Hi, we want our own wing servo for discus-launch gliders. Our pilots now buy thin ones elsewhere and grumble about slop at the trailing edge. So: a digital coreless micro servo, 8 mm thick, that's glued or taped by its two broad sides into a pocket 8.4 mm clear. The pocket is 26 mm long, and there's 25 mm from the back of the servo to the top of its horn screw. The lead has to turn away inside that space too. Keep it under 9 g with the plug, not counting the wire. The pocket gets taped over, so it needn't be waterproof.

At 8.4 V it should stall at 0.31 N·m, which is 3.2 kg of pull on a 10 mm horn, hold 0.10 N·m for as long as asked, and turn at 667°/s unloaded. Stall draw is 6.7 W at most. Travel is ±60° for pulses of 900 to 2100 µs, with no more than 2° of free play at the horn. Some pilots fit horns as short as 5 mm; a jammed surface shouldn't hurt the servo with those either, nor burn it out. It must take the usual 15-tooth, 4 mm horns with an M2 screw, and plug into a receiver (JR plug, 3.8 to 8.4 V).

We'd sell 10,000 a year at about 65 dollars, so it should leave the factory for 25. Our contract maker is a small-mechanisms shop: sheet metal, casting, plastics and rubber moulding, machining, grinding, powder metal, wire work, gear hobbing from module 0.3 up, heat treatment, finishing and board assembly, with the usual catalogue suppliers behind it.

# The design

x runs along the case from its middle toward the output, and z runs up from the deep end of the sole.

**1. What a jammed surface does to an 8 mm servo**

At stall, 0.31 N·m pulls with 31 N on a 10 mm horn and with 62 N on a 5 mm one, halfway up the spline. Side walls of 0.45 mm leave 7.1 mm for wheels and bearings. That width decides most of what follows.

**2. A ratio between the speed and the torque**

A coreless motor of 7 x 10 mm fits upright. It gives 1.8 mN·m at stall and 35,000 rpm; behind its bridge and shunt I count on 1.74 mN·m and 34,000 rpm.
- Speed allows at most 34,000 x 6 / 667 = 306 : 1.
- Torque needs at least 0.31 / (0.00174 x 0.7) = 255 : 1, if the greased train passes 70%.

I take 305 : 1, which leaves the reserve on the torque side.

**3. Five meshes on two pins**

Four equal meshes would need 4.2 : 1 each, or 46 teeth on 11. Inside 7.1 mm that means module 0.148. The last mesh would carry 91 N (310 N·mm / 3.4 mm), against 95 N at module 0.25, and for the same face its root stress would be 1.6 times as high. Five meshes let the module grow with the load:

| Mesh | Module | Teeth | Working face, mm |
|---|---|---|---|
| 1 | 0.15 | 13 : 44 | 0.4 |
| 2 | 0.15 | 11 : 45 | 0.4 |
| 3 | 0.15 | 13 : 43 | 0.55 |
| 4 | 0.2 | 11 : 31 | 1.2 |
| 5 | 0.25 | 11 : 26 | 2.1 |

Carrying idlers on the output shaft would save a pin. But the shaft would have to pass through the small pinions at about 0.8 mm, where the 173 N·mm of bending from the teeth alone makes 3,400 MPa. A separate 2.1 mm neck sees 190 MPa from the same load. So the axes stand in a row at x = -7.2, -2.925, 1.275 and 5.9, and each pin carries two clusters, one running on the hub of the other. The largest wheel is 6.9 mm across and clears the walls by 0.1.

**4. Wheel and pinion in one piece**

All of these teeth are finer than the maker's finest hob. A hob would also need run-out beside each wheel, where the next wheel passes 0.15 to 0.2 mm away. Cut wheels pressed on pinions would turn four clusters into eight pieces and add four press fits, which the 25 dollar aim speaks against. Each cluster is therefore one metal injection moulding in 16MnCr5, case hardened 0.05 deep so that the bore keeps its size.

I estimate root stresses up to 600 MPa and flank pressures up to 2,330 MPa at stall. Both need an endurance test.

**5. The largest output bearing that fits, twice**

A 4 x 7 x 2 ball bearing leaves 0.49 mm of case on each side; one of 8 mm outside would leave none. A 1.5 x 5 x 2 bearing sits 7.75 mm below it, middle to middle.

With a 10 mm horn in line with the gears, one upper bearing alone would take 42 N from the horn and 68 N from the teeth in one direction, and 32 N across: 115 N, its static rating. With a 5 mm horn it would take 156 N. At the worst angle between horn and gears the two loads would rise to 118 and 160 N, which can mark its races.

So a second 4 x 7 x 2 bearing sits on the first. The middle of the pair is 8.75 mm above the lower bearing's. At the worst angle a 5 mm horn now gives the pair 89 N and the teeth give it 67 N: 156 N, or 78 N each if they share it evenly. The lower bearing takes 65 N at most.

The second bearing has a round turret on the top cover, 2 mm high with a 0.45 mm wall, which adds 0.06 g. Raising the whole cover would add 0.4 g and bring the servo to 9.2 g.

**6. Slop is set by depths and bores**

- The clusters run on hardened pins with 0.01 mm of play. The pins are pressed into the frame and enter sockets in the top cover, so they also line up the two parts.
- Each stack has 0.05 mm of end play. Two milled faces at ±0.015 and three ground lengths at ±0.005 use up 0.045 of it at worst. The output's stack has four lengths, the shaft's and three bearings', and at ±0.005 each uses up all 0.05 at worst. But catalogue bearings may be 0.04 mm (lower) and 0.12 mm (each upper) too narrow, which would raise the end play from 0.05 to 0.33 mm. They must be bought to closer widths or shimmed.
- The last mesh's 0.025 mm of tooth thinning alone is 0.44° at the horn. I estimate 1.3° for the whole train at nominal sizes.

**7. A case in three layers**

A frame between two covers opens the gear deck from above and the motor and sensor rooms from below.

Glass-filled plastic has about a seventh of aluminium's stiffness, too little for a 0.49 mm wall round a loaded bearing. Zinc casting would turn about 3 g of case into more than 7 g. Aluminium castings don't fill such walls well and would still need every seat machined. So all three parts are milled from 6061-T6 and anodised.

Four M1.2 x 10 screws clamp the stack. They form their own thread, 2.6 mm deep, which also locks them.

**8. Knowing the angle, and stopping before the track ends**

A hollow-shaft potentiometer, 1.5 mm high, grips a flat on the shaft's end. A magnetic sensor wouldn't wear, but it costs more; the cost aim decides. A lug under the output wheel lands flat on posts of the frame at ±70°, well inside the 200° track.

**9. A lead that turns away inside the pocket**

Out of the end face, a 0.8 mm ribbon bent at 2.4 mm would need 23.5 + 2.8 = 26.3 mm, more than the pocket has. The sole therefore steps up by 2.7 mm under the output. The lead leaves through the ramp between the two levels, in a rubber grommet that takes its pull.

**10. Electronics that give way**

The board lies under the potentiometer, beside the motor. Its current limit is trimmed on test to 0.31 N·m at stall, as a train that passes 70% would otherwise give 0.00174 x 305 x 0.7 = 0.37 N·m. After 0.6 s above 0.3 A the controller folds back to 0.25 A, which is 0.25² x 10.5 = 0.7 W in the coil. That current still gives 0.56 mN·m x 305 x 0.7 = 0.12 N·m. Above 70 °C, or without pulses, the motor coasts.

**Making**

- Frame, top cover, bottom cover: milled and anodised. In the frame and in the top cover, the pin holes and bearing seat are cut in one clamping.
- Four clusters, output shaft, motor pinion: moulded and sintered. All but the pinion are case hardened and ground.
- Two pins: headed, hardened through, ground.
- Grommet: moulded NBR.
- Board: four layers of FR4, 0.8 mm thick.
- Bought: motor, three bearings, potentiometer, screws, polyimide film, label, lead and plug.

**Assembly and service**

1. Press both pins into the frame, and bond in the lower bearing.
2. Press the pinion on the motor, and bond the motor in from below.
3. Stack the clusters from first to fourth, and grease them.
4. Lower the output shaft in, midway between its stops.
5. Bond the two upper bearings into the top cover, one on the other, with a ground 4 mm pin through both to line them up. Draw the pin and fit the cover.
6. Turn the servo over. Fit the potentiometer at mid-track and bond it.
7. Thread the lead's cut end through the bottom cover and grommet, bond it into the grommet and solder it to the board. Solder the board to the potentiometer and motor.
8. Stick the film in the bottom cover, slide the cover up over the grommet and drive the screws.
9. Calibrate, then add the horn screw and label.

For service the label is cut at the seam, the screws come out, and the bottom cover slides off down the lead. Motor, potentiometer and bearings are bonded and aren't meant to be replaced.

**Check against the brief**

- Thickness: met, 8.0 mm nominal, 8.2 at the tolerance limit. In 8.4 that leaves 0.1 a side for glue or tape.
- Length: met, 23.6 mm of 26 with the label. Height: 24.5 mm of 25 to the top of the screw's head, not settled. It assumes a horn that holds the head 0.7 mm above the spline; the usual horns have to be measured.
- Lead: met. It levels out under the stepped sole, 0.6 mm inside the outline.
- Mass under 9 g: not shown yet, to be weighed. The pieces add up to 8.6 g with the plug; the second upper bearing, its turret and the shaft's length for it are 0.5 g of that. I allow 0.2 g for solder, glue and the board's components, which makes 8.8 g. As that allowance is a guess, the components must be added up before release.
- Stall torque: to be tested. It needs 0.31 / (0.00174 x 305) = 58% efficiency.
- 0.10 N·m sustained: to be tested for heat inside a closed wing.
- Speed: 34,000 x 6 / 305 = 669°/s on paper, with almost nothing to spare; to be tested.
- Stall draw: to be tested. Bridge and shunt lower the motor's 0.8 A to 0.8 x 1.74 / 1.8 = 0.77 A, or 6.5 W at 8.4 V, and the board adds about 0.1 W. That leaves only 0.1 W for the spread in the coil's resistance, unless the trimmed limit lowers the current further. A sudden reversal briefly doubles the current.
- Travel: the mechanism allows ±60°, with stops 10° beyond. The firmware that ties this to the pulses, and limits the current, is still to be written and tested.
- Free play: 1.3° estimated, but missed at worst. Bores at their upper limit bring it near 2°, and axes 0.02 mm too far apart add 2 x 0.02 x tan 25° = 0.019 mm at the last mesh, or 0.33°. Bores and axes must be held closer, and the play tested.
- Jam with a 5 mm horn: to be tested. The two upper bearings take up to 156 N together and are rated at 2 x 115 = 230 N. Neither is overloaded while it takes less than 115 / 156 = 74% of the load. How evenly they share it is to be tested in a jam, and so is the lower bearing under its 65 N, which must first be set against its static rating. The thickness allows no larger upper ones; the lower one could grow.
- Burn-out in a jam, and running at 3.8 V: to be tested.
- Horns: 15 teeth on 3.9 mm, to be tried on the usual ones. M2 screw and JR plug: met, with 4 mm of thread and three sockets at 2.54 mm.
- No waterproofing: used. The spline and seams are unsealed.
- Cost of 25 dollars: not costed; quotes for 10,000 a year are needed. One-piece gears, the potentiometer and catalogue bearings serve it; three milled case parts work against it.
- Other trade-offs: there is no brake or clutch, so the servo holds only under power, and a blow on the surface goes straight into the teeth. What blow they must stand is open, and to be asked of the buyer.

design.py (build123d, millimetres) builds the pieces and their assembly, and ends with product, the parts list, where each made piece names the folder of its shop programs. Its other words: bodies: what moves as one, the first standing still; joins: how the copies of a body hold; joints: a tree, each at 0 in the pose drawn; couples: gears, screws, belts and cables; cables: drawn only; order: each copy with the way it comes from, and how far; show: about six seconds of the product at work; stands: false if it is held, hung or bolted down; mounted: what a wall, door or bench holds; yearly: how many are made in a year; spec: the ratings, loads, sizes and flows of such a product; drives: what moves each axis; tools: tool points with their payload; tolerances: datums, sizes and fits that matter, by piece. Part 1 of 2:

FILE: design.py
"""X runs along the case toward the output, z is up, and the deep end stands on z = 0."""
import math
from collections import namedtuple

from build123d import *


# Case
case_l, case_w, corner_r = 23.5, 8, 1
bottom_h, frame_h, top_h, turret_h = 6, 6.3, 6.2, 2  # the turret holds the second upper bearing
z_frame = bottom_h
z_cover = z_frame + frame_h
z_crown = z_cover + top_h
z_roof = z_crown + turret_h
edge_break, fine_break = 0.2, 0.1
scallop, scallop_r, scallop_edge_r, ledge_h = 2.1, 1.4, 0.25, 1.1
step_h, ramp_x, ramp_angle, ramp_r, heel_r = 2.7, -1.5, 35, 6, 1.5
x_output, opening_d = 5.9, 4.5
wall, end_wall, floor, well_floor = 0.45, 0.6, 0.5, 0.35
room_l, room_w = case_l - 2 * end_wall, case_w - 2 * wall
upper_bevel, lower_bevel = 2.9, 2.4  # the rooms' cut corners, round the screws
rough_r, fine_r = 1.3, 0.8  # inside corners
pilot_play, unit_play = 0.05, 0.02
lead_in, half_lead_in = 0.3, 0.15  # where a wall is too thin for the whole lead-in, both parts have half of it

# Case screws, M1.2 x 10, with two diameters of thread in the bottom cover
screw_x, screw_y = case_l / 2 - corner_r, case_w / 2 - corner_r
screw_spots = [(i * screw_x, j * screw_y) for i in (-1, 1) for j in (-1, 1)]
screw_head_d, screw_head_h = 1.8, 0.9
screw_d, screw_pitch, screw_l, screw_hole_d = 1.2, 0.25, 10, 1.3
screw_core_d = 1.05  # the screws form their own thread, which also locks them, as the smallest tap is M1.6
screw_drill_depth = 3.4  # runs out through the shallow end

# Spur gears: module, pressure angle, teeth, profile shift, what the teeth are thinned by for backlash, and addendum in modules; 305 : 1 in five meshes
# They are moulded and sintered, as the finest hob has module 0.3
Gear = namedtuple("Gear", "module pressure_angle teeth shift thinning addendum", defaults=[0, 1])
dedendum = {20: 1.25, 25: 1.15}  # in modules, by pressure angle
motor_gear, first_wheel = Gear(0.15, 20, 13, 0.35), Gear(0.15, 20, 44, -0.35, 0.03)
first_pinion, second_wheel = Gear(0.15, 20, 11, 0.5, addendum=0.9), Gear(0.15, 20, 45, -0.5, 0.03)
second_pinion, third_wheel = Gear(0.15, 25, 13, 0.25, addendum=0.95), Gear(0.15, 25, 43, -0.25, 0.02)
third_pinion, fourth_wheel = Gear(0.2, 25, 11, 0.25, addendum=0.95), Gear(0.2, 25, 31, -0.25, 0.02, addendum=0.95)
fourth_pinion, output_wheel = Gear(0.25, 25, 11, 0.25), Gear(0.25, 25, 26, -0.25, 0.025, addendum=0.95)
x_pin_b = x_output - output_wheel.module * (fourth_pinion.teeth + output_wheel.teeth) / 2
x_pin_a = x_pin_b - second_wheel.module * (first_pinion.teeth + second_wheel.teeth) / 2
x_motor = x_pin_a - first_wheel.module * (motor_gear.teeth + first_wheel.teeth) / 2

# Gear stack, from the deck upward. Each cluster runs on the hub of the one below it
# At stall the root stress, notch included, is 600 MPa at most and the flank pressure 2330 MPa; at the rated torque 195 and 1320 MPa.
z_deck, deck_t, deck_gap = 10.35, 0.6, 0.25
thin_face, third_face, fourth_face, output_face = 0.4, 0.55, 1.2, 2.1
thin_gap, wheel_gap, end_play = 0.2, 0.15, 0.05  # end play and tilt take 0.11 of the gap over a thin wheel
depth_band, ground_band = 0.015, 0.005  # plus or minus, on the milled depths and the ground lengths that set the end play
z_wheel_1 = z_deck + deck_gap
z_wheel_2 = z_wheel_1 + thin_face + thin_gap
z_wheel_3 = z_wheel_2 + thin_face + thin_gap
z_wheel_4 = z_wheel_3 + third_face + wheel_gap
z_wheel_5 = z_wheel_4 + fourth_face + wheel_gap
z_bridge = z_wheel_5 + end_play
hub_d, hub_h, hub_inset = 4.6, 0.1, 0.02
z_ceiling = z_wheel_5 + output_face + hub_h + end_play
first_l, second_l, third_l, fourth_l = z_wheel_3 - z_wheel_1, z_wheel_4 - z_wheel_2, z_wheel_5 - z_wheel_3, z_ceiling - end_play - z_wheel_4
motor_pinion_l, z_motor_pinion = 0.8, z_wheel_1 - end_play

# Gear pins, pressed into the frame and snug in the cover: A carries the first and third clusters with 60 N at stall, B the second and fourth with 150 N
# The teeth's thinning and these fits leave the output 1.3 degrees of free play.
bore_a, bore_b, collar_d = 0.8, 1, 1.4
pin_play, socket_play, pin_grip = 0.01, 0.01, 0.015
bore_band = 0.02  # the most that a cluster's bore is over size
axis_position, motor_position = 0.02, 0.04  # the zones that the axes of pins and bearings, and of the motor, lie in
pin_foot, socket_a, socket_b, chip_room = 2.3, 1.5 * bore_a, 1.5 * bore_b, 0.4
sizing_stock = 0.1  # the pins' holes are drilled so much under and sized by a round broach, as the smallest reamer is 2
bridge_half = 1

# Output shaft with the 15-tooth, 4 mm servo spline
spline_teeth, spline_d, spline_root_d, spline_land, spline_h, spline_chamfer = 15, 3.9, 3.3, 0.16, 2.8, 0.35
neck_d, journal_play, drive_flat, drive_l, drive_taper = 2.1, 0.005, 0.35, 1.4, 0.2
horn_screw_d, horn_screw_pitch, horn_screw_l = 2, 0.4, 4
horn_tap_depth, horn_drill_depth = 4, 4.7
horn_head_d, horn_head_h, horn_neck, horn_gap, horn_countersink_d = 3.3, 0.5, 0.25, 0.7, 2.4
horn_r = 10  # the arm at which the servo is rated
travel = 60  # at pulses of 900 and 2100 us

# Output bearings, two MR74 on each other above and one 691X below: bore, outside, width
# A push on the spline ends on the frame's shoulder, a pull on the top cover's. The outer rings are too thin to press, and are bonded.
upper_bearing, lower_bearing = (4, 7, 2), (1.5, 5, 2)
seat_shoulder, seat_play = 0.35, 0.02
z_upper_seat, z_lower_seat = z_ceiling + 2 * upper_bearing[2], z_deck - lower_bearing[2]
upper_seat_d, lower_seat_d = upper_bearing[1] + seat_play, lower_bearing[1] + seat_play
shaft_hole_d, relief_d, relief_h = 4, 5.6, 0.1

# End stops: a lug under the output wheel swings clear over the frame's seam and lands flat on a post
stop_angle, lug_l = 70, z_wheel_5 - z_cover - wheel_gap
post_l, post_y, nose_r = 2.3, 2.7, 0.2
post_x0, post_x1 = x_output - post_l, x_output
z_post = z_wheel_5 - wheel_gap
nose_x, nose_h, foot_x = 9.6, 0.6, 10

# Coreless motor 0710
motor_d, motor_l, motor_shaft_d, motor_shaft_out, knurl_d = 7, 10, 0.8, 1, 0.88
motor_bore_d = motor_d + seat_play
z_motor = z_wheel_1 - wheel_gap
can_t, cap_l, magnet_d, magnet_l, cup_d, cup_t, cup_gap = 0.35, 1.5, 4.9, 6.4, 6, 0.4, 0.3
commutator_d, commutator_l, brush_room_d = 1.6, 1.5, 2.4
tab_y, tab_reach, tab_h, tab_t = 2.45, 3.6, 0.6, 0.15

# Potentiometer
pot_w, pot_r, pot_h, pot_floor, pot_pilot_h, pot_rotor_d = 6.4, 1.5, 1.5, 0.2, 0.25, 2.8
pot_grip = 0.01  # the plastic rotor grips the shaft's flat, as any play there would be an error of angle
z_pot = z_lower_seat - seat_shoulder
pot_leg_d, pot_leg_x, pot_leg_pitch, pot_leg_out = 0.4, 2.2, 1.5, 0.4
z_shaft_end = z_pot - pot_h + pot_floor + wheel_gap

# Board and its surroundings
board_t, z_board, board_x0, board_play, board_ledge = 0.8, 4.4, -3.4, 0.1, 0.35
ledge_gap_x0, ledge_gap_x1 = 1.5, 7.1  # the ledges stop beside the parts under the board
lead_pad_x, lead_pad_pitch, lead_hole_d = -2.4, 1.2, 0.6
motor_pad_x, motor_pad_y, wire_hole_d, pot_hole_d = -2.3, 2.55, 0.5, 0.6
z_shelf = step_h + floor
well_x, channel_z = -1.9, 1
film_x0, film_l, film_w, film_t = 2.9, 5.8, 5.8, 0.05

# The lead's rubber grommet and its window in the ramp
window_x0, window_x1, window_w = -0.7, 1.7, 4
seal_x0, seal_flange, seal_h, seal_grip, slot_squeeze = -1.5, 0.5, 1, 0.2, 0.15

# Seal label on the deep end
label_w, label_h, label_t, label_z = 6, 10, 0.08, 5.7

# JR servo plug: three sockets at 2.54 pitch for 0.64 square pins
plug_l, plug_w, plug_h, plug_pitch, plug_bevel = 13.8, 7.6, 2.5, 2.54, 0.5
grip_x, grip_w, grip_h, grip_step = 8.9, 7.9, 2.8, 0.06
latch_window = (3.3, 5.6, 7.5)  # where it begins, and the latches' tips and roots
latch_w, latch_slope, latch_barb, window_depth, latch_relief = 1.2, 0.4, 0.4, 0.75, 0.45
entry_w, entry_h, entry_taper = 2.3, 2.2, 8  # the flared mouths that the cores enter
cavity_w, cavity_h, cavity_x, z_socket = 1.9, 1.7, 0.9, -1.3
socket_w, socket_t, socket_l, socket_r, crimp_x, crimp_l = 1.5, 0.2, 4.4, 0.3, 8.6, 3
notch_l, notch_w = 1.8, 0.6
plug_place = Location((9.1, -17.7, 15.4), (20, 19, 13))

# Lead: the middle core's course, from under the output end round the coil to the plug
core_d, wire_d, z_lead = 0.8, 0.45, 1
lead_bend, lead_slope, lead_run = 3 * core_d, 30, 2  # it bends down from the board, runs straight through the grommet and levels out
slot_x = lead_pad_x + lead_bend * (1 - math.sin(math.radians(lead_slope)))
slot_z = z_board - lead_bend * math.cos(math.radians(lead_slope))
slot_way = Vector(1, 0, 0).rotate(Axis.Y, lead_slope)
lead_coil = [
    (11, 0, z_lead), (13.7, -1, 1), (18.3, -1.7, 0.8), (20.9, -1.1, 2.8), (21.8, -0.5, 6.1), (20, -1, 9.2), (16.7, -2.1, 10.3), (14, -3.4, 9.3),
    (12.9, -5, 6), (15.3, -5.8, 2.1), (19, -5.1, 0.6), (22.5, -3.7, 1.1), (24.7, -2.8, 3.9), (24.4, -2.8, 7.8), (21.3, -3.9, 11.1), (17.8, -5.2, 11.6),
    (15.1, -6.3, 10.1), (14.2, -7.3, 6.9), (16.6, -7.9, 2.9), (19.7, -7.5, 1.3), (23.4, -6.4, 1.2), (26, -5.8, 3.3), (26.5, -6.2, 7.4), (23.9, -6.9, 10.5),
    (19.6, -7.7, 10.8), (16.9, -8.8, 8.3), (17.5, -9.7, 4), (20.3, -9.3, 2.4), (23.9, -8.6, 2.6), (27, -8.5, 5), (27.3, -9.8, 8.5), (24.8, -11.8, 10.3),
]

NEAR = 0.01
UP = (Align.CENTER, Align.CENTER, Align.MIN)
DOWN = (Align.CENTER, Align.CENTER, Align.MAX)


def tip_d(gear):
    return gear.module * (gear.teeth + 2 * gear.addendum + 2 * gear.shift)


def root_d(gear):
    return gear.module * (gear.teeth - 2 * dedendum[gear.pressure_angle] + 2 * gear.shift)


def base_d(gear):
    return gear.module * gear.teeth * math.cos(math.radians(gear.pressure_angle))


def polar(r, angle):
    return r * math.cos(angle), r * math.sin(angle)


def half_tooth(gear, r):
    """Half the angle that an involute tooth takes up at radius r."""
    alpha = math.radians(gear.pressure_angle)
    pitch_r = gear.module * gear.teeth / 2
    thickness = gear.module * (math.pi / 2 + 2 * gear.shift * math.tan(alpha)) - gear.thinning
    roll = math.acos(min(base_d(gear) / 2 / r, 1))
    return thickness / (2 * pitch_r) + math.tan(alpha) - alpha - (math.tan(roll) - roll)


def flank_foot(gear):
    """The radius at which the flanks run tangentially into one full round at the root."""
    low, high = max(base_d(gear), root_d(gear)) / 2, tip_d(gear) / 2
    while high - low > 1e-5:
        r = (low + high) / 2
        roll, gap = math.acos(base_d(gear) / 2 / r), math.pi / gear.teeth - half_tooth(gear, r)
        bottom = r * (math.cos(roll) - math.sin(gap)) / math.cos(roll + gap)
        low, high = (r, high) if bottom < root_d(gear) / 2 else (low, r)
    return high


def teeth(gear):
    """A spur gear's outline with round roots, and a tooth on +x."""
    pitch = 2 * math.pi / gear.teeth
    foot_r, tip_r = flank_foot(gear), tip_d(gear) / 2
    radii = [foot_r + (tip_r - foot_r) * (k / 4) ** 1.5 for k in range(5)]
    rising, falling = [polar(r, -half_tooth(gear, r)) for r in radii], [polar(r, half_tooth(gear, r)) for r in reversed(radii)]
    with BuildLine(mode=Mode.PRIVATE) as tooth:
        Spline(rising)
        ThreePointArc(rising[-1], (tip_r, 0), falling[0])
        Spline(falling)
        ThreePointArc(falling[-1], polar(root_d(gear) / 2, pitch / 2), polar(foot_r, pitch - half_tooth(gear, foot_r)))
    with BuildSketch(mode=Mode.PRIVATE) as outline:
        make_face([edge.rotate(Axis.Z, 360 * k / gear.teeth) for k in range(gear.teeth) for edge in tooth.edges()])
    return outline.sketch


def spline_plan():
    """Vee teeth with a land at tip and root."""
    pitch = 2 * math.pi / spline_teeth
    lands = [(size / 2, middle + side * spline_land / size) for size, middle in ((spline_d, 0), (spline_root_d, pitch / 2)) for side in (-1, 1)]
    with BuildSketch(mode=Mode.PRIVATE) as plan:
        Polygon(*[polar(r, k * pitch + angle) for k in range(spline_teeth) for r, angle in lands], align=None)
    return plan.sketch


def case_plan():
    with BuildSketch(mode=Mode.PRIVATE) as plan:
        RectangleRounded(case_l, case_w, corner_r)
    return plan.sketch


def crown_plan():
    """The top cover above its screw ledges."""
    with BuildSketch(mode=Mode.PRIVATE) as plan:
        Rectangle(case_l, case_w)
        with GridLocations(case_l, case_w, 2, 2):
            RectangleRounded(2 * scallop, 2 * scallop, scallop_r, mode=Mode.SUBTRACT)
        fillet([v for v in plan.vertices() if abs(v.X) > case_l / 2 - NEAR or abs(v.Y) > case_w / 2 - NEAR], scallop_edge_r)
    return plan.sketch


def room_plan(bevel, radius, x0=-case_l, x1=case_l, inset=0):
    """The case's eight-sided room between x0 and x1, smaller all round by inset, with round corners."""
    with BuildSketch(mode=Mode.PRIVATE) as plan:
        Rectangle(room_l - 2 * inset, room_w - 2 * inset)
        chamfer(plan.vertices(), bevel - inset * (2 - math.sqrt(2)))
        with Locations(((x0 + x1) / 2, 0)):
            Rectangle(x1 - x0, 2 * case_w, mode=Mode.INTERSECT)
        fillet(plan.vertices(), radius)
    return plan.sketch


def post_plan():
    """Two posts of the frame: the output's stops, and pilots for the top cover."""
    post_w = room_w / 2 - pilot_play - post_y
    with BuildSketch(mode=Mode.PRIVATE) as plan:
        with Locations(*[((post_x0 + post_x1) / 2, side * (post_y + post_w / 2)) for side in (-1, 1)]):
            Rectangle(post_l, post_w)
    return plan.sketch


def nose_plan():
    """The frame's pilots in both ends of the top cover."""
    with BuildSketch(mode=Mode.PRIVATE) as plan:
        add(room_plan(upper_bevel, rough_r, inset=pilot_play))
        Rectangle(2 * nose_x, case_w, mode=Mode.SUBTRACT)
        fillet([v for v in plan.vertices() if abs(v.X) < nose_x + NEAR], nose_r)
    return plan.sketch


def foot_plan():
    """The frame's pilot in the bottom cover, which also keeps the board down."""
    with BuildSketch(mode=Mode.PRIVATE) as plan:
        add(room_plan(lower_bevel, rough_r, inset=pilot_play))
        with Locations((foot_x, 0)):
            Rectangle(2 * case_l, case_w, align=(Align.MAX, Align.CENTER), mode=Mode.SUBTRACT)
        fillet(plan.vertices().group_by(Axis.X)[0], nose_r)
    return plan.sketch


def gear_well_plan():
    """The frame's sunk gear deck, round the stop posts."""
    with BuildSketch(mode=Mode.PRIVATE) as plan:
        add(room_plan(upper_bevel, fine_r, -nose_x, nose_x))
        with Locations(*[((post_x0 + post_x1) / 2, side * (post_y + case_w / 4)) for side in (-1, 1)]):
            Rectangle(post_l, case_w / 2, mode=Mode.SUBTRACT)
        fillet([v for v in plan.vertices() if abs(v.Y) > room_w / 2 - NEAR and post_x0 - NEAR < v.X < post_x1 + NEAR], fine_r)
    return plan.sketch


def sole_profile():
    """The bottom cover seen from the side: deep under the motor, shallow under the output."""
    crest_x = ramp_x + step_h / math.tan(math.radians(ramp_angle))
    with BuildSketch(mode=Mode.PRIVATE) as side:
        Polygon((-case_l, 0), (ramp_x, 0), (crest_x, step_h), (case_l, step_h), (case_l, bottom_h), (-case_l, bottom_h), align=None)
        fillet(side.vertices().sort_by_distance((crest_x, step_h))[0], ramp_r)
        fillet(side.vertices().sort_by_distance((ramp_x, 0))[0], heel_r)
    return side.sketch


def slot_plan(x0, x1, width, radius=fine_r):
    with BuildSketch(mode=Mode.PRIVATE) as plan:
        with Locations(((x0 + x1) / 2, 0)):
            RectangleRounded(x1 - x0, width, radius)
    return plan.sketch


def channel_plan():
    """The lead's way from the motor well to its window in the ramp."""
    return slot_plan(well_x - 2 * fine_r, window_x1, window_w)


def window_plan():
    return slot_plan(window_x0, window_x1, window_w)


def between_pins_plan():
    """A pocket that leaves a bar across the case at each gear pin."""
    return slot_plan(x_pin_a + bridge_half, x_pin_b - bridge_half, room_w)


def seat_mouth_plan():
    """The MR74's seat leads in at both ends; at its sides the cover's walls guide the ring."""
    with BuildSketch(mode=Mode.PRIVATE) as plan:
        with Locations((x_output, 0)):
            SlotOverall(upper_seat_d + 2 * lead_in, upper_seat_d + seat_play)
    return plan.sketch


def cover_pockets():
    """The top cover's rooms and the heights that they reach: under the bridge, over the last mesh, over the motor, between the pins."""
    return [
        (room_plan(upper_bevel, rough_r), z_bridge),
        (room_plan(upper_bevel, rough_r, x0=x_pin_a + bridge_half), z_ceiling),
        (room_plan(upper_bevel, rough_r, x1=x_pin_a - bridge_half), z_crown - floor),
        (between_pins_plan(), z_crown - floor),
    ]


def frame_pockets():
    """The frame's rooms from below and the heights that they reach: for the potentiometer, which its end wall clocks, and under the gear deck."""
    return [
        (slot_plan(x_motor + 0.5, x_output + pot_w / 2 + unit_play, room_w, rough_r), z_pot),
        (between_pins_plan(), z_deck - deck_t),
    ]


def bottom_pockets():
    """The bottom cover's rooms and their floors: for the board, for the parts under it, for those at its edges, for the motor's tail."""
    return [
        (room_plan(lower_bevel, rough_r), z_board),
        (room_plan(lower_bevel, rough_r, x0=x_motor, inset=board_ledge), z_shelf),
        (slot_plan(ledge_gap_x0, ledge_gap_x1, room_w, rough_r), z_shelf),
        (room_plan(lower_bevel, rough_r, x1=well_x), well_floor),
    ]


def socket_d(bore):
    return bore - pin_play + socket_play


def drilled(d, depth):
    """A blind hole downward from the origin, with the drill's point."""
    with BuildPart(mode=Mode.PRIVATE) as hole:
        with BuildSketch(Plane.XZ):
            Polygon((0, 0), (0, -depth - d / 2 / math.tan(math.radians(59))), (d / 2, -depth), (d / 2, 0), align=None)
        revolve(axis=Axis.Z)
    return hole.part


def make_top_cover():
    """Stands on z = 0 with its rim."""
    with BuildPart() as cover:
        extrude(case_plan(), ledge_h)
        extrude(crown_plan(), top_h)
        chamfer(cover.faces().sort_by(Axis.Z)[-1].edges(), edge_break)
        with Locations((x_output, 0, z_roof - z_cover)):  # the turret
            Cylinder(upper_seat_d / 2 + wall, 2 * turret_h, align=DOWN)
        chamfer(cover.faces().sort_by(Axis.Z)[-1].edges(), edge_break)
        for plan, z in cover_pockets():
            extrude(plan, z - z_cover, mode=Mode.SUBTRACT)
        chamfer(cover.faces().sort_by(Axis.Z)[0].inner_wires()[0].edges(), half_lead_in)
        with Locations((x_output, 0)):
            Cylinder(upper_seat_d / 2, z_upper_seat - z_cover, align=UP, mode=Mode.SUBTRACT)  # MR74 seat
            Cylinder(relief_d / 2, z_upper_seat + relief_h - z_cover, align=UP, mode=Mode.SUBTRACT)  # clears the inner ring
            Cylinder(opening_d / 2, z_roof - z_cover, align=UP, mode=Mode.SUBTRACT)
        chamfer(cover.faces().sort_by(Axis.Z)[-1].inner_wires()[0].edges(), fine_break)
        with BuildSketch(Plane.XY.offset(z_ceiling - z_cover)):
            add(seat_mouth_plan())
        extrude(amount=2 * lead_in, taper=45, mode=Mode.SUBTRACT)
        for x, z, bore, depth in ((x_pin_a, z_bridge, bore_a, socket_a), (x_pin_b, z_ceiling, bore_b, socket_b)):  # the pins' sockets
            with Locations((x, 0, z - z_cover)):
                Cylinder((bore - sizing_stock) / 2, depth + chip_room, align=UP, mode=Mode.SUBTRACT)
                Cylinder(socket_d(bore) / 2, depth, align=UP, mode=Mode.SUBTRACT)
                Cone(socket_d(bore) / 2 + half_lead_in, socket_d(bore) / 2, half_lead_in, align=UP, mode=Mode.SUBTRACT)
        with Locations(*screw_spots):
            Cylinder(screw_hole_d / 2, ledge_h, align=UP, mode=Mode.SUBTRACT)
    return cover.part


def make_frame():
    """Stands on z = 0 with its lower seam."""
    with BuildPart() as frame:
        extrude(case_plan(), frame_h)
        with BuildSketch(Plane.XY.offset(frame_h)):
            add(nose_plan())
        extrude(amount=nose_h)
        with BuildSketch(Plane.XY.offset(frame_h)):
            add(post_plan())
        extrude(amount=z_post - z_cover)
        chamfer([e for f in frame.faces().filter_by(Plane.XY) if f.center().Z > frame_h + NEAR for e in f.edges()], half_lead_in)
        with BuildSketch(Plane.XY.offset(frame_h)):
            add(gear_well_plan())
        extrude(amount=z_deck - z_cover, mode=Mode.SUBTRACT)
        extrude(foot_plan(), z_frame - z_board - board_t - board_play, dir=(0, 0, -1))
        chamfer(frame.faces().sort_by(Axis.Z)[0].edges(), half_lead_in)
        for plan, z in frame_pockets():
            extrude(plan, z - z_frame, mode=Mode.SUBTRACT)
        with Locations((x_motor, 0)):
            Cylinder(motor_bore_d / 2, z_motor - z_frame, align=UP, mode=Mode.SUBTRACT)
            Cone(motor_bore_d / 2 + half_lead_in, motor_bore_d / 2, half_lead_in, align=UP, mode=Mode.SUBTRACT)
        with Locations((x_output, 0, z_deck - z_frame)):  # 691X seat
            Cylinder(lower_seat_d / 2, z_deck - z_lower_seat, align=DOWN, mode=Mode.SUBTRACT)
            Cone(lower_seat_d / 2, lower_seat_d / 2 + half_lead_in, half_lead_in, align=DOWN, mode=Mode.SUBTRACT)
            Cylinder(shaft_hole_d / 2, z_deck - z_pot, align=DOWN, mode=Mode.SUBTRACT)
        for x, bore in ((x_pin_a, bore_a), (x_pin_b, bore_b)):
            with Locations((x, 0, z_deck - z_frame)):
                Cylinder(bore / 2, z_deck - z_pot, align=DOWN, mode=Mode.SUBTRACT)
                Cone(bore / 2, bore / 2 + fine_break, fine_break, align=DOWN, mode=Mode.SUBTRACT)
        with Locations(*screw_spots):
            Cylinder(screw_hole_d / 2, frame_h, align=UP, mode=Mode.SUBTRACT)
    return frame.part


def make_bottom_cover():
    with BuildPart() as cover:
        extrude(case_plan(), bottom_h)
        with BuildSketch(Plane.XZ):
            add(sole_profile())
        extrude(amount=case_w, both=True, mode=Mode.INTERSECT)
        sole = [f for f in cover.faces() if f.normal_at().Z < -NEAR]
        chamfer([e for f in sole for e in f.edges() if e.bounding_box().size.Y < case_w - NEAR], fine_break)
        for plan, z in bottom_pockets():
            with BuildSketch(Plane.XY.offset(z)):
                add(plan)
            extrude(amount=bottom_h, mode=Mode.SUBTRACT)
        chamfer(cover.faces().sort_by(Axis.Z)[-1].inner_wires()[0].edges(), half_lead_in)
        with BuildSketch(Plane.XY.offset(channel_z)):  # the lead's channel
            add(channel_plan())
        extrude(amount=bottom_h, mode=Mode.SUBTRACT)
        extrude(window_plan(), bottom_h, mode=Mode.SUBTRACT)  # the lead's window
        with Locations(*[(x, y, bottom_h) for x, y in screw_spots]):
            add(drilled(screw_core_d, screw_drill_depth), mode=Mode.SUBTRACT)
            Cone(screw_core_d / 2, screw_core_d / 2 + fine_break, fine_break, align=DOWN, mode=Mode.SUBTRACT)
    return cover.part


def gear_bore(bore, length, stock):
    """A bore with a lead-in from below; with stock it is the smaller hole that the mould cores."""
    with BuildPart(mode=Mode.PRIVATE) as hole:
        if stock:
            with Locations((0, 0, -stock)):
                Cylinder(bore / 2 - sizing_stock, length + 2 * stock, align=UP)
        else:
            Cylinder(bore / 2, length, align=UP)
            Cone(bore / 2 + fine_break, bore / 2, fine_break, align=UP)
    return hole.part


def cluster(wheel, face, pinion, length, bore, stock):
    """A wheel, the next mesh's pinion and a thrust hub in one piece, which runs on a pin. With stock on both ends it is the blank."""
    with BuildPart() as gears:
        with BuildSketch(Plane.XY.offset(-stock)):
            add(teeth(wheel))
        extrude(amount=face + stock)
        extrude(teeth(pinion), length - hub_h, dir=(0, 0, 1))
        Cylinder(root_d(pinion) / 2 - hub_inset, length + stock, align=UP)
        add(gear_bore(bore, length, stock), mode=Mode.SUBTRACT)
    return gears.part


def make_first_cluster(stock=0):
    return cluster(first_wheel, thin_face, first_pinion, first_l, bore_a, stock)


def make_second_cluster(stock=0):
    return cluster(second_wheel, thin_face, second_pinion, second_l, bore_b, stock)


def make_third_cluster(stock=0):
    return cluster(third_wheel, third_face, third_pinion, third_l, bore_a, stock)


def make_fourth_cluster(stock=0):
    return cluster(fourth_wheel, fourth_face, fourth_pinion, fourth_l, bore_b, stock)


def make_motor_pinion(cored=False):
    with BuildPart() as pinion:
        extrude(teeth(motor_gear), motor_pinion_l, dir=(0, 0, 1))
        add(gear_bore(motor_shaft_d, motor_pinion_l, sizing_stock if cored else 0), mode=Mode.SUBTRACT)
    return pinion.part


def make_output_shaft(stock=0):
    """Spline, journals, wheel and stop lug in one piece; z = 0 is the wheel's underside. With stock on journals, shoulders and flat it is the blank."""
    top, spline_foot, hub_top = z_roof + spline_h - z_wheel_5, z_upper_seat - z_wheel_5, output_face + hub_h + stock
    journal_top, shoulder, end = spline_foot - half_lead_in, z_deck - z_wheel_5 - stock, z_shaft_end - z_wheel_5
    upper_r, lower_r = ((size[0] - journal_play) / 2 + stock for size in (upper_bearing, lower_bearing))
    with BuildPart() as shaft:
        with BuildSketch(Plane.XY.offset(journal_top)):
            add(spline_plan())
        extrude(amount=top - journal_top)
        with BuildSketch(Plane.XZ):
            Polygon((spline_d / 2 - spline_chamfer, top), (spline_d / 2 + spline_chamfer, top - 2 * spline_chamfer), (spline_d / 2 + spline_chamfer, top), align=None)
        revolve(axis=Axis.Z, mode=Mode.SUBTRACT)
        with BuildSketch(Plane.XZ):  # journals for the 691X and the MR74, neck and hub
            Polygon((0, end), (lower_r - stock - drive_taper, end), (lower_r, end + lead_in), (lower_r, shoulder), (neck_d / 2, shoulder), (neck_d / 2, 0), (hub_d / 2, 0),
                    (hub_d / 2, hub_top), (upper_r, hub_top), (upper_r, journal_top), (upper_r - half_lead_in, spline_foot), (0, spline_foot), align=None)
        revolve(axis=Axis.Z)
        extrude(teeth(output_wheel).rotate(Axis.Z, 180 / output_wheel.teeth), output_face, dir=(0, 0, 1))
        with BuildSketch():  # the stop lug
            Circle(tip_d(output_wheel) / 2)
            Polygon((0, 0), *[polar(case_w, side * math.radians(90 - stop_angle)) for side in (-1, 1)], align=None, mode=Mode.INTERSECT)
        extrude(amount=-lug_l)
        with BuildSketch(Plane.XZ):  # the flat that turns the potentiometer, with a ramp that turns its rotor into line
            Polygon((drive_flat - drive_taper, end), (neck_d, end), (neck_d, end + drive_l), (drive_flat + stock, end + drive_l), (drive_flat + stock, end + lead_in), align=None)
        extrude(amount=neck_d, both=True, mode=Mode.SUBTRACT)
        if not stock:
            with Locations((0, 0, top)):
                Cylinder(horn_screw_d / 2, horn_tap_depth, align=DOWN, mode=Mode.SUBTRACT)  # M2
                add(drilled(horn_screw_d - horn_screw_pitch, horn_drill_depth), mode=Mode.SUBTRACT)
                Cone(0, horn_countersink_d / 2, horn_countersink_d / 2, align=DOWN, mode=Mode.SUBTRACT)
    return shaft.part


def gear_pin(bore, collar_h, length):
    """z = 0 is the collar's face on the deck. Foot and head end in a taper."""
    foot_r, pin_r = (bore + pin_grip) / 2, (bore - pin_play) / 2
    with BuildPart() as pin:
        with BuildSketch(Plane.XZ):
            Polygon((0, -pin_foot), (foot_r - fine_break, -pin_foot), (foot_r, lead_in - pin_foot), (foot_r, 0), (collar_d / 2, 0), (collar_d / 2, collar_h),
                    (pin_r, collar_h), (pin_r, length - lead_in), (pin_r - half_lead_in, length), (0, length), align=None)
        revolve(axis=Axis.Z)
    return pin.part


def make_short_pin():
    return gear_pin(bore_a, z_wheel_1 - z_deck, z_bridge + socket_a - z_deck)


def make_long_pin():
    return gear_pin(bore_b, z_wheel_2 - z_deck, z_ceiling + socket_b - z_deck)


def bearing_ring(size, outer):
    bore, outside, width = size
    depth = (outside - bore) / 2
    r0, r1 = (bore / 2 + depth * 0.3, outside / 2) if outer else (bore / 2, bore / 2 + depth * 0.27)
    with BuildPart() as ring:
        with BuildSketch(Plane.XZ) as section:
            with Locations((r0, 0)):
                Rectangle(r1 - r0, width, align=Align.MIN)
            chamfer(section.vertices().group_by(Axis.X)[-1 if outer else 0], fine_break)
            if outer:  # the ball track lies back from the rings' faces
                with Locations((r0, 0), (r0, width)):
                    Rectangle(depth * 0.9, 0.4, mode=Mode.SUBTRACT)
        revolve(axis=Axis.Z)
    return ring.part


def make_upper_outer_ring():
    return bearing_ring(upper_bearing, True)


def make_upper_inner_ring():
    return bearing_ring(upper_bearing, False)


def make_lower_outer_ring():
    return bearing_ring(lower_bearing, True)


def make_lower_inner_ring():
    return bearing_ring(lower_bearing, False)


def make_motor_stator():
    """Can, central magnet and brush cap with two tabs; z = 0 is the front face."""
    with BuildPart() as stator:
        Cylinder(motor_d / 2, motor_l, align=DOWN)
        chamfer(stator.edges().filter_by(GeomType.CIRCLE), edge_break)
        with Locations((0, 0, -can_t)):
            Cylinder(motor_d / 2 - can_t, motor_l - can_t - floor, align=DOWN, mode=Mode.SUBTRACT)
            Cylinder(magnet_d / 2, magnet_l, align=DOWN)
        with Locations((0, 0, -motor_l + floor)):
            Cylinder(motor_d / 2 - can_t, cap_l - floor, align=UP)
            Cylinder(brush_room_d / 2, cap_l - floor, align=UP, mode=Mode.SUBTRACT)
        Cylinder(motor_shaft_d / 2 + unit_play, motor_l - floor, align=DOWN, mode=Mode.SUBTRACT)
        with Locations(*[(tab_reach, side * tab_y, -motor_l + floor) for side in (-1, 1)]):
            Box(tab_reach / 2, tab_t, tab_h, align=(Align.MAX, Align.CENTER, Align.CENTER))
    return stator.part


def make_motor_rotor():
    """Shaft, commutator and self-supporting coil cup."""
    cup_floor = -can_t - magnet_l - cup_gap - cup_t
    with BuildPart() as rotor:
        with Locations((0, 0, cup_floor)):
            Cylinder(cup_d / 2, magnet_l + cup_t, align=UP)
            Cylinder(commutator_d / 2, commutator_l, align=DOWN)
        with Locations((0, 0, cup_floor + cup_t)):
            Cylinder(cup_d / 2 - cup_t, magnet_l, align=UP, mode=Mode.SUBTRACT)
        with Locations((0, 0, motor_shaft_out)):
            Cylinder(motor_shaft_d / 2, motor_shaft_out + motor_l - floor - 0.05, align=DOWN)
        with Locations((0, 0, z_motor_pinion - z_motor)):
            Cylinder(knurl_d / 2, motor_pinion_l, align=UP)
    return rotor.part


def make_potentiometer_body():
    """z = 0 is the face that bears on the frame; its pilot enters the shaft's hole."""
    with BuildPart() as body:
        with BuildSketch():
            RectangleRounded(pot_w, pot_w, pot_r)
        extrude(amount=-pot_h)
        Cylinder(shaft_hole_d / 2 - unit_play, pot_pilot_h, align=UP)
        chamfer(body.edges().filter_by(GeomType.CIRCLE).sort_by(Axis.Z)[-1], half_lead_in)
        Cylinder(pot_rotor_d / 2 + unit_play, 2 * (pot_h - pot_floor), mode=Mode.SUBTRACT)
        with Locations(*[(pot_leg_x, k * pot_leg_pitch, -pot_h) for k in (-1, 0, 1)]):
            Cylinder(pot_leg_d / 2, z_pot - pot_h - z_board + pot_leg_out, align=DOWN)
    return body.part


def make_potentiometer_rotor():
    with BuildPart() as rotor:
        with BuildSketch():
            Circle(pot_rotor_d / 2)
            Circle(lower_bearing[0] / 2, mode=Mode.SUBTRACT)
            with Locations((drive_flat - pot_grip, 0)):
                Rectangle(lower_bearing[0] / 2, lower_bearing[0], align=(Align.MIN, Align.CENTER))
        extrude(amount=-(pot_h - pot_floor - unit_play))
        chamfer(rotor.faces().sort_by(Axis.Z)[-1].inner_wires()[0].edges(), half_lead_in)
    return rotor.part


def board_plan():
    return room_plan(lower_bevel, fine_r, x0=board_x0, inset=board_play)


lead_pads = [(lead_pad_x, k * lead_pad_pitch) for k in (-1, 0, 1)]
motor_pads = [(motor_pad_x, k * motor_pad_y) for k in (-1, 1)]
pot_pads = [(x_output + pot_leg_x, k * pot_leg_pitch) for k in (-1, 0, 1)]


def make_control_board():
    with BuildPart() as board:
        with BuildSketch():
            add(board_plan())
            for pads, d in ((lead_pads, lead_hole_d), (motor_pads, wire_hole_d), (pot_pads, pot_hole_d)):
                with Locations(*pads):
                    Circle(d / 2, mode=Mode.SUBTRACT)
        extrude(amount=board_t)
    return board.part


def make_insulating_film():
    with BuildPart() as film:
        extrude(slot_plan(film_x0, film_x0 + film_l, film_w), film_t)
    return film.part


def lead_slot(reach):
    """The grommet's slot, smaller than the ribbon that it grips, and reach long to both sides."""
    with BuildPart(mode=Mode.PRIVATE) as slot:
        with BuildSketch(Plane((slot_x, 0, slot_z), x_dir=(0, 1, 0), z_dir=slot_way)):
            SlotOverall(3 * core_d - slot_squeeze, core_d - slot_squeeze)
        extrude(amount=reach, both=True)
    return slot.part


def make_lead_seal(slotted=True):
    """A grommet on the lead, flush with the ramp. The window squeezes it, and its flange and heel pass the lead's pull to the bottom cover."""
    side = window_w / 2 + seal_grip
    with BuildPart() as seal:
        extrude(slot_plan(window_x0, window_x1, 2 * side), z_shelf)
        with BuildSketch(Plane.XY.offset(channel_z)):
            add(slot_plan(seal_x0, window_x1, 2 * side))
        extrude(amount=z_shelf - channel_z)
        with BuildSketch(Plane.YZ):  # the sides taper for a lead-in
            Polygon((side - 3 * seal_grip, 0), (side + 3 * seal_grip, z_shelf), (side + 3 * seal_grip, 0), align=None)
            mirror(about=Plane.YZ)
        extrude(amount=case_w, both=True, mode=Mode.SUBTRACT)
        with BuildSketch(Plane.XY.offset(z_shelf)):
            add(slot_plan(seal_x0, window_x1 + seal_flange, window_w + 2 * seal_flange))
        extrude(amount=seal_h)
        with BuildSketch(Plane.XZ):
            add(sole_profile())
        extrude(amount=case_w, both=True, mode=Mode.INTERSECT)
        if slotted:
            add(lead_slot(case_w), mode=Mode.SUBTRACT)
    return seal.part


def make_seal_label():
    with BuildPart() as label:
        with BuildSketch(Plane.YZ):
            Ellipse(label_w / 2, label_h / 2)
        extrude(amount=-label_t)
    return label.part


def cross_recess(span, depth):
    """A cross recess downward from the origin."""
    with BuildPart(mode=Mode.PRIVATE) as recess:
        for plane in (Plane.XZ, Plane.YZ):
            with BuildSketch(plane):
                Polygon((-span / 2, 0), (-span / 7, -depth), (span / 7, -depth), (span / 2, 0), align=None)
            extrude(amount=span / 8, both=True)
        with BuildSketch():
            RegularPolygon(span / 2.4, 4)
        extrude(amount=-depth * 0.9, taper=18)
    return recess.part


def make_case_screw():
    with BuildPart() as screw:
        Cylinder(screw_head_d / 2, screw_head_h, align=UP)
        fillet(screw.edges().sort_by(Axis.Z)[-1], screw_head_h * 0.65)
        Cylinder(screw_d / 2, screw_l, align=DOWN)
        chamfer(screw.edges().sort_by(Axis.Z)[0], screw_pitch / 2)
        with Locations((0, 0, screw_head_h)):
            add(cross_recess(screw_head_d * 0.75, screw_head_h * 0.7), mode=Mode.SUBTRACT)
    return screw.part


def make_horn_screw():
    with BuildPart() as screw:
        Cylinder(horn_head_d / 2, horn_head_h, align=UP)
        fillet(screw.edges().filter_by(GeomType.CIRCLE), 0.15)
        Cone(horn_screw_d / 2, horn_screw_d / 2 + horn_neck, horn_neck, align=DOWN)
        Cylinder(horn_screw_d / 2, horn_screw_l, align=DOWN)
        chamfer(screw.edges().sort_by(Axis.Z)[0], horn_screw_pitch / 2)
        with Locations((0, 0, horn_head_h)):
            add(cross_recess(horn_head_d * 0.75, 1.1), mode=Mode.SUBTRACT)
    return screw.part


def make_plug_housing():
    """x runs from the mouth to the lead, and z = 0 is the face with the latches."""
    start, tips, roots = latch_window
    barb, cavity_roof = cavity_x + socket_l + unit_play, -z_socket - cavity_h / 2
    ways = [k * plug_pitch for k in (-1, 0, 1)]
    with BuildPart() as plug:
        Box(grip_x, plug_w, plug_h, align=(Align.MIN, Align.CENTER, Align.MAX))
        chamfer(plug.edges().filter_by(Axis.X).group_by(Axis.Z)[0], plug_bevel)
        chamfer(plug.faces().sort_by(Axis.X)[0].edges(), edge_break)
        with Locations((grip_x, 0, grip_step)):
            Box(plug_l - grip_x, grip_w, grip_h, align=(Align.MIN, Align.CENTER, Align.MAX))
        with BuildSketch(Plane.XZ):
            Polygon((start, 0), (start + latch_slope, -window_depth), (barb, -window_depth), (tips, -latch_relief), (roots, -latch_relief), (roots, 0), align=None)
        extrude(amount=plug_w, both=True, mode=Mode.SUBTRACT)
        with Locations(*[(cavity_x, y, z_socket) for y in ways]):
            Box(plug_l, cavity_w, cavity_h, align=(Align.MIN, Align.CENTER, Align.CENTER), mode=Mode.SUBTRACT)
        for y in ways:
            with BuildSketch(Plane.XZ.offset(-y)):
                Polygon((roots, -grip_step), (tips + latch_slope, -grip_step), (barb, -cavity_roof), (barb, -cavity_roof - latch_barb), (tips + latch_slope, -cavity_roof), (roots, -cavity_roof), align=None)
            extrude(amount=latch_w / 2, both=True)
        chamfer([e for e in plug.edges().filter_by(Axis.X) if abs(e.center().Z + grip_step) < NEAR and tips < e.center().X < roots], edge_break)
        with BuildSketch(Plane.YZ.offset(plug_l)):
            with Locations(*[(y, z_socket) for y in ways]):
                Rectangle(entry_w, entry_h)
        extrude(amount=crimp_x + crimp_l - plug_l, taper=entry_taper, mode=Mode.SUBTRACT)
        with BuildSketch(Plane.YZ):
            with Locations(*[(y, z_socket) for y in ways]):
                Rectangle(cavity_h, cavity_h)
        extrude(amount=cavity_x, taper=25, mode=Mode.SUBTRACT)
    return plug.part


def make_socket_contact():
    """A box socket, its web and its crimp barrel, about the x axis."""
    with BuildPart() as contact:
        with BuildSketch(Plane.YZ.offset(cavity_x)):
            RectangleRounded(socket_w, cavity_h, socket_r)
            Rectangle(socket_w - 2 * socket_t, cavity_h - 2 * socket_t, mode=Mode.SUBTRACT)
        extrude(amount=socket_l)
        with Locations((latch_window[0], 0, cavity_h / 2)):
            with GridLocations(1, socket_w, 1, 2):
                Box(notch_l, notch_w, 2 * notch_w, mode=Mode.SUBTRACT)
        with Locations((cavity_x + socket_l, 0, -cavity_h / 2)):
            Box(crimp_x - cavity_x - socket_l, socket_w - 2 * socket_r, socket_t, align=(Align.MIN, Align.CENTER, Align.MIN))
        with BuildSketch(Plane.YZ.offset(crimp_x)):
            RectangleRounded(socket_w, cavity_h, 2 * socket_r)
            Circle(core_d / 2, mode=Mode.SUBTRACT)
        extrude(amount=crimp_l)
    return contact.part


def lead_core(k):
    """Points and directions of one core (k = -1 orange, 0 red, 1 brown), from its pad to its crimp."""
    slot = Vector(slot_x, k * core_d, slot_z)
    way = [([lead_pad_x, k * lead_pad_pitch, z_board], [0, 0, -1]), (list(slot), list(slot_way)), (list(slot + slot_way * lead_run), list(slot_way)),
           ([window_x1 + seal_flange, k * core_d, z_lead], [1, 0, 0])]
    mouth = (plug_place * Pos(plug_l, 0, z_socket)).position
    course = [Vector(x_output, 0, z_lead), *map(Vector, lead_coil), mouth]
    for n in range(1, len(course) - 1):
        before, after = course[n] - course[n - 1], course[n + 1] - course[n]
        along = (before.normalized() * after.length + after.normalized() * before.length).normalized()
        across = (Vector(0, 1, 0) - along * along.Y).normalized()
        spread = {len(course) - 2: 2.4, len(course) - 3: 1.4}.get(n, 1)  # the cores part toward the plug
        way.append((list(course[n] + across * k * core_d * spread), list(along)))
    inward = list(Plane(plug_place).x_dir * -1)
    way += [(list((plug_place * Pos(x, k * plug_pitch, z_socket)).position), inward) for x in (plug_l, crimp_x + crimp_l - 1)]
    return [["case", point, direction] for point, direction in way]


def motor_wire(k):
    tab = [x_motor + tab_reach - 0.2, k * tab_y, z_motor - motor_l + floor + tab_h / 2]
    return [["case", tab, [0.3, 0, 1]], ["case", [motor_pad_x, k * motor_pad_y, z_board], [0, 0, 1]]]

if __name__ == "__main__":
    screw, contact = make_case_screw(), make_socket_contact()
    assembly = Compound(children=[
        Location((0, 0, z_frame)) * make_frame(),  # Frame-1
        Location((0, 0, z_cover)) * make_top_cover(),  # Top cover-1
        Location((0, 0, 0)) * make_bottom_cover(),  # Bottom cover-1
        *[Location((x, y, z_cover + ledge_h), (0, 0, 30)) * screw for x, y in screw_spots],  # Case screw
        Location((x_motor, 0, z_motor)) * make_motor_stator(),  # Motor stator-1
        Location((x_motor, 0, z_motor)) * make_motor_rotor(),  # Motor rotor-1
        Location((x_motor, 0, z_motor_pinion), (0, 0, 180)) * make_motor_pinion(),  # Motor pinion-1
        Location((x_pin_a, 0, z_deck)) * make_short_pin(),  # Short pin-1
        Location((x_pin_b, 0, z_deck)) * make_long_pin(),  # Long pin-1
        Location((x_pin_a, 0, z_wheel_1)) * make_first_cluster(),  # First cluster-1
        Location((x_pin_b, 0, z_wheel_2)) * make_second_cluster(),  # Second cluster-1
        Location((x_pin_a, 0, z_wheel_3)) * make_third_cluster(),  # Third cluster-1
        Location((x_pin_b, 0, z_wheel_4)) * make_fourth_cluster(),  # Fourth cluster-1
        Location((x_output, 0, z_wheel_5)) * make_output_shaft(),  # Output shaft-1
        Location((x_output, 0, z_roof + spline_h + horn_gap), (0, 0, 40)) * make_horn_screw(),  # Horn screw-1
        Location((x_output, 0, z_ceiling)) * make_upper_outer_ring(),  # Upper outer ring-1
        Location((x_output, 0, z_ceiling + upper_bearing[2])) * make_upper_outer_ring(),  # Upper outer ring-2
        Location((x_output, 0, z_ceiling)) * make_upper_inner_ring(),  # Upper inner ring-1
        Location((x_output, 0, z_ceiling + upper_bearing[2])) * make_upper_inner_ring(),  # Upper inner ring-2
        Location((x_output, 0, z_lower_seat)) * make_lower_outer_ring(),  # Lower outer ring-1
        Location((x_output, 0, z_lower_seat)) * make_lower_inner_ring(),  # Lower inner ring-1
        Location((x_output, 0, z_pot)) * make_potentiometer_body(),  # Potentiometer body-1
        Location((x_output, 0, z_pot)) * make_potentiometer_rotor(),  # Potentiometer rotor-1
        Location((0, 0, z_board)) * make_control_board(),  # Control board-1
        Location((0, 0, z_shelf)) * make_insulating_film(),  # Insulating film-1
        Location((0, 0, 0)) * make_lead_seal(),  # Lead seal-1
        Location((-case_l / 2, 0, label_z)) * make_seal_label(),  # Seal label-1
        plug_place * make_plug_housing(),  # Plug housing-1
        *[plug_place * Location((0, k * plug_pitch, z_socket)) * contact for k in (-1, 0, 1)],  # Socket contact
    ])

ALUMINIUM, GEAR_STEEL, PIN_STEEL, RUBBER = "aluminium 6061-T6", "case-hardening steel 16MnCr5", "bearing steel 100Cr6", "rubber NBR"
MOTOR = "coreless DC motor 0710, 8.4 V, 10.5 ohm, 0.8 A and 1.8 mN m at stall, 35000 rpm, knurled shaft"
POTENTIOMETER = "hollow-shaft servo potentiometer 5 kOhm, 200 degrees"
PLUG = "JR servo plug, 3-way housing with crimp sockets, 3 A"
UPPER_BEARING, LOWER_BEARING = "ball bearing MR74, 4 x 7 x 2", "ball bearing 691X, 1.5 x 5 x 2"
FROM_ABOVE, FROM_BELOW = [0, 0, 1], [0, 0, -1]


def gear_piece(folder):
    return {"folder": folder, "material": GEAR_STEEL, "finish": "steel"}


def hinge(name, x, z):
    return {"name": name, "type": "hinge", "on": "case", "moves": name, "at": [x, 0, z], "axis": [0, 0, 1]}


def gear_axes(z0, pin_a, pin_b, seat, *others, thrust_faces):
    """The drawing of a case part that stands on z0, from its holes as (x, z, d) and its thrust faces as (x, y, z). Its datums are the upper seam, the bearing seat and the hole of pin A."""
    def hole(x, z, d, position=axis_position):
        return {"at": [x + d / 2, 0, round(z - z0, 3)], "position": position}

    return {"general": "ISO 2768-mK", "datums": [[0, (case_w - wall) / 2, round(z_cover - z0, 3)], hole(*seat)["at"], hole(*pin_a)["at"]],
            "features": [{**hole(*pin_a), "size": "H7"}, {**hole(*pin_b), "size": "H7"}, hole(*seat), *(hole(*other) for other in others),
                         *({"at": [x, y, round(z - z0, 3)], "place": depth_band} for x, y, z in thrust_faces)]}


def ground_face(d, z):
    return {"at": [d / 2, 0, round(z, 3)], "place": ground_band}


def cluster_drawing(bore, length):
    """The length from the wheel's underside to the hub's end, and the bore."""
    return {"datums": [[collar_d, 0, 0]], "features": [ground_face(bore + lead_in, length), {"at": [bore / 2, 0, round(length / 2, 3)], "size": [0, bore_band]}]}


product = {
    "name": "V6.0 digital coreless micro servo",
    "yearly": 10000,
    "pieces": {
        "Frame": {"folder": "frame", "material": ALUMINIUM, "finish": "#c8202c anodised aluminium"},
        "Top cover": {"folder": "top_cover", "material": ALUMINIUM, "finish": "#e2e3e8 anodised aluminium"},
        "Bottom cover": {"folder": "bottom_cover", "material": ALUMINIUM, "finish": "#e2e3e8 anodised aluminium"},
        "Motor pinion": gear_piece("motor_pinion"),
        "First cluster": gear_piece("first_cluster"),
        "Second cluster": gear_piece("second_cluster"),
        "Third cluster": gear_piece("third_cluster"),
        "Fourth cluster": gear_piece("fourth_cluster"),
        "Output shaft": gear_piece("output_shaft"),
        "Short pin": {"folder": "short_pin", "material": PIN_STEEL, "finish": "steel"},
        "Long pin": {"folder": "long_pin", "material": PIN_STEEL, "finish": "steel"},
        "Control board": {"folder": "control_board", "material": "FR4", "finish": "green plastic"},
        "Lead seal": {"folder": "lead_seal", "material": RUBBER, "finish": "black rubber"},
        "Case screw": {"bought": "thread-forming cross-recessed pan head screw M1.2 x 10, nickel plated", "material": "steel", "finish": "nickel", "grams": 0.08,
                       "threads": [{"male": True, "d": screw_d, "pitch": -screw_pitch, "from": [0, 0, 0], "to": [0, 0, -screw_l]}]},
        "Horn screw": {"bought": "cross-recessed wafer head screw M2 x 4, nickel plated, with locking patch", "material": "steel", "finish": "nickel", "grams": 0.11,
                       "threads": [{"male": True, "d": horn_screw_d, "pitch": horn_screw_pitch, "from": [0, 0, 0], "to": [0, 0, -horn_screw_l]}]},
        "Motor stator": {"bought": MOTOR, "material": "steel", "finish": "nickel", "grams": 1.35},
        "Motor rotor": {"bought": MOTOR, "material": "copper", "finish": "copper", "grams": 0.35},
        "Upper outer ring": {"bought": UPPER_BEARING, "material": "steel", "finish": "steel", "grams": 0.16},
        "Upper inner ring": {"bought": UPPER_BEARING, "material": "steel", "finish": "steel", "grams": 0.07},
        "Lower outer ring": {"bought": LOWER_BEARING, "material": "steel", "finish": "steel", "grams": 0.13},
        "Lower inner ring": {"bought": LOWER_BEARING, "material": "steel", "finish": "steel", "grams": 0.04},
        "Potentiometer body": {"bought": POTENTIOMETER, "material": "PBT-GF30", "finish": "black plastic", "grams": 0.1},
        "Potentiometer rotor": {"bought": POTENTIOMETER, "material": "acetal (POM)", "finish": "white plastic", "grams": 0.01},
        "Insulating film": {"bought": "self-adhesive polyimide film 0.05", "material": "polyimide", "finish": "#c87818 plastic", "grams": 0.003},
        "Seal label": {"bought": "self-adhesive oval seal label", "material": "paper", "finish": "white plastic", "grams": 0.004},
        "Plug housing": {"bought": PLUG, "material": "PBT-GF30", "finish": "black plastic", "grams": 0.2},
        "Socket contact": {"bought": PLUG, "material": "phosphor bronze", "finish": "gold", "grams": 0.05},
    },
    "bodies": {
        "case": ["Frame-1"],
        "output": ["Output shaft-1", "Horn screw-1", "Upper inner ring-1", "Upper inner ring-2", "Lower inner ring-1", "Potentiometer rotor-1"],
        "fourth cluster": ["Fourth cluster-1"],
        "third cluster": ["Third cluster-1"],
        "second cluster": ["Second cluster-1"],
        "first cluster": ["First cluster-1"],
        "rotor": ["Motor rotor-1", "Motor pinion-1"],
    },
    "joins": [
        ["Motor stator-1", "Frame-1", "glue"],
        ["Motor pinion-1", "Motor rotor-1", "press"],
        ["Short pin-1", "Frame-1", "press"],
        ["Long pin-1", "Frame-1", "press"],
        ["Upper outer ring-1", "Top cover-1", "glue"],  # retaining compound on all outer rings; a ground pin lines up the upper two
        ["Upper outer ring-2", "Top cover-1", "glue"],
        ["Lower outer ring-1", "Frame-1", "glue"],
        ["Potentiometer body-1", "Frame-1", "glue"],
        ["Control board-1", "Potentiometer body-1", "solder"],
        ["Insulating film-1", "Bottom cover-1", "glue"],
        ["Lead seal-1", "Bottom cover-1", "press"],
        ["Seal label-1", "Frame-1", "glue"],
        ["Seal label-1", "Bottom cover-1", "glue"],
    ],
    "joints": [
        # The range is the controller's; the lug meets its posts 10 degrees further on.
        {**hinge("output", x_output, z_ceiling), "range": [-travel, travel]},
        hinge("fourth cluster", x_pin_b, z_wheel_4),
        hinge("third cluster", x_pin_a, z_wheel_3),
        hinge("second cluster", x_pin_b, z_wheel_2),
        hinge("first cluster", x_pin_a, z_wheel_1),
        hinge("rotor", x_motor, z_motor),
    ],
    "couples": [
        {"follows": "fourth cluster", "drive": "output", "ratio": -output_wheel.teeth / fourth_pinion.teeth, "between": ["Fourth cluster-1", "Output shaft-1"]},
        {"follows": "third cluster", "drive": "fourth cluster", "ratio": -fourth_wheel.teeth / third_pinion.teeth, "between": ["Third cluster-1", "Fourth cluster-1"]},
        {"follows": "second cluster", "drive": "third cluster", "ratio": -third_wheel.teeth / second_pinion.teeth, "between": ["Second cluster-1", "Third cluster-1"]},
        {"follows": "first cluster", "drive": "second cluster", "ratio": -second_wheel.teeth / first_pinion.teeth, "between": ["First cluster-1", "Second cluster-1"]},
        {"follows": "rotor", "drive": "first cluster", "ratio": -first_wheel.teeth / motor_gear.teeth, "between": ["Motor pinion-1", "First cluster-1"]},
    ],
    # 34000 rpm at the pinion give 60 degrees in 0.09 s.
    "drives": [{"joint": "output", "by": ["Motor stator-1", "Motor rotor-1"], "rated": 0.1, "peak": 0.31, "speed": 667, "brake": False}],
    # The payload is no weight but the pushrod's sideways pull at stall, at the hole of a horn that the user fits
    "tools": [{"on": "Output shaft-1", "at": [x_output + horn_r, 0, z_roof + spline_h], "payload_kg": 3.2}],
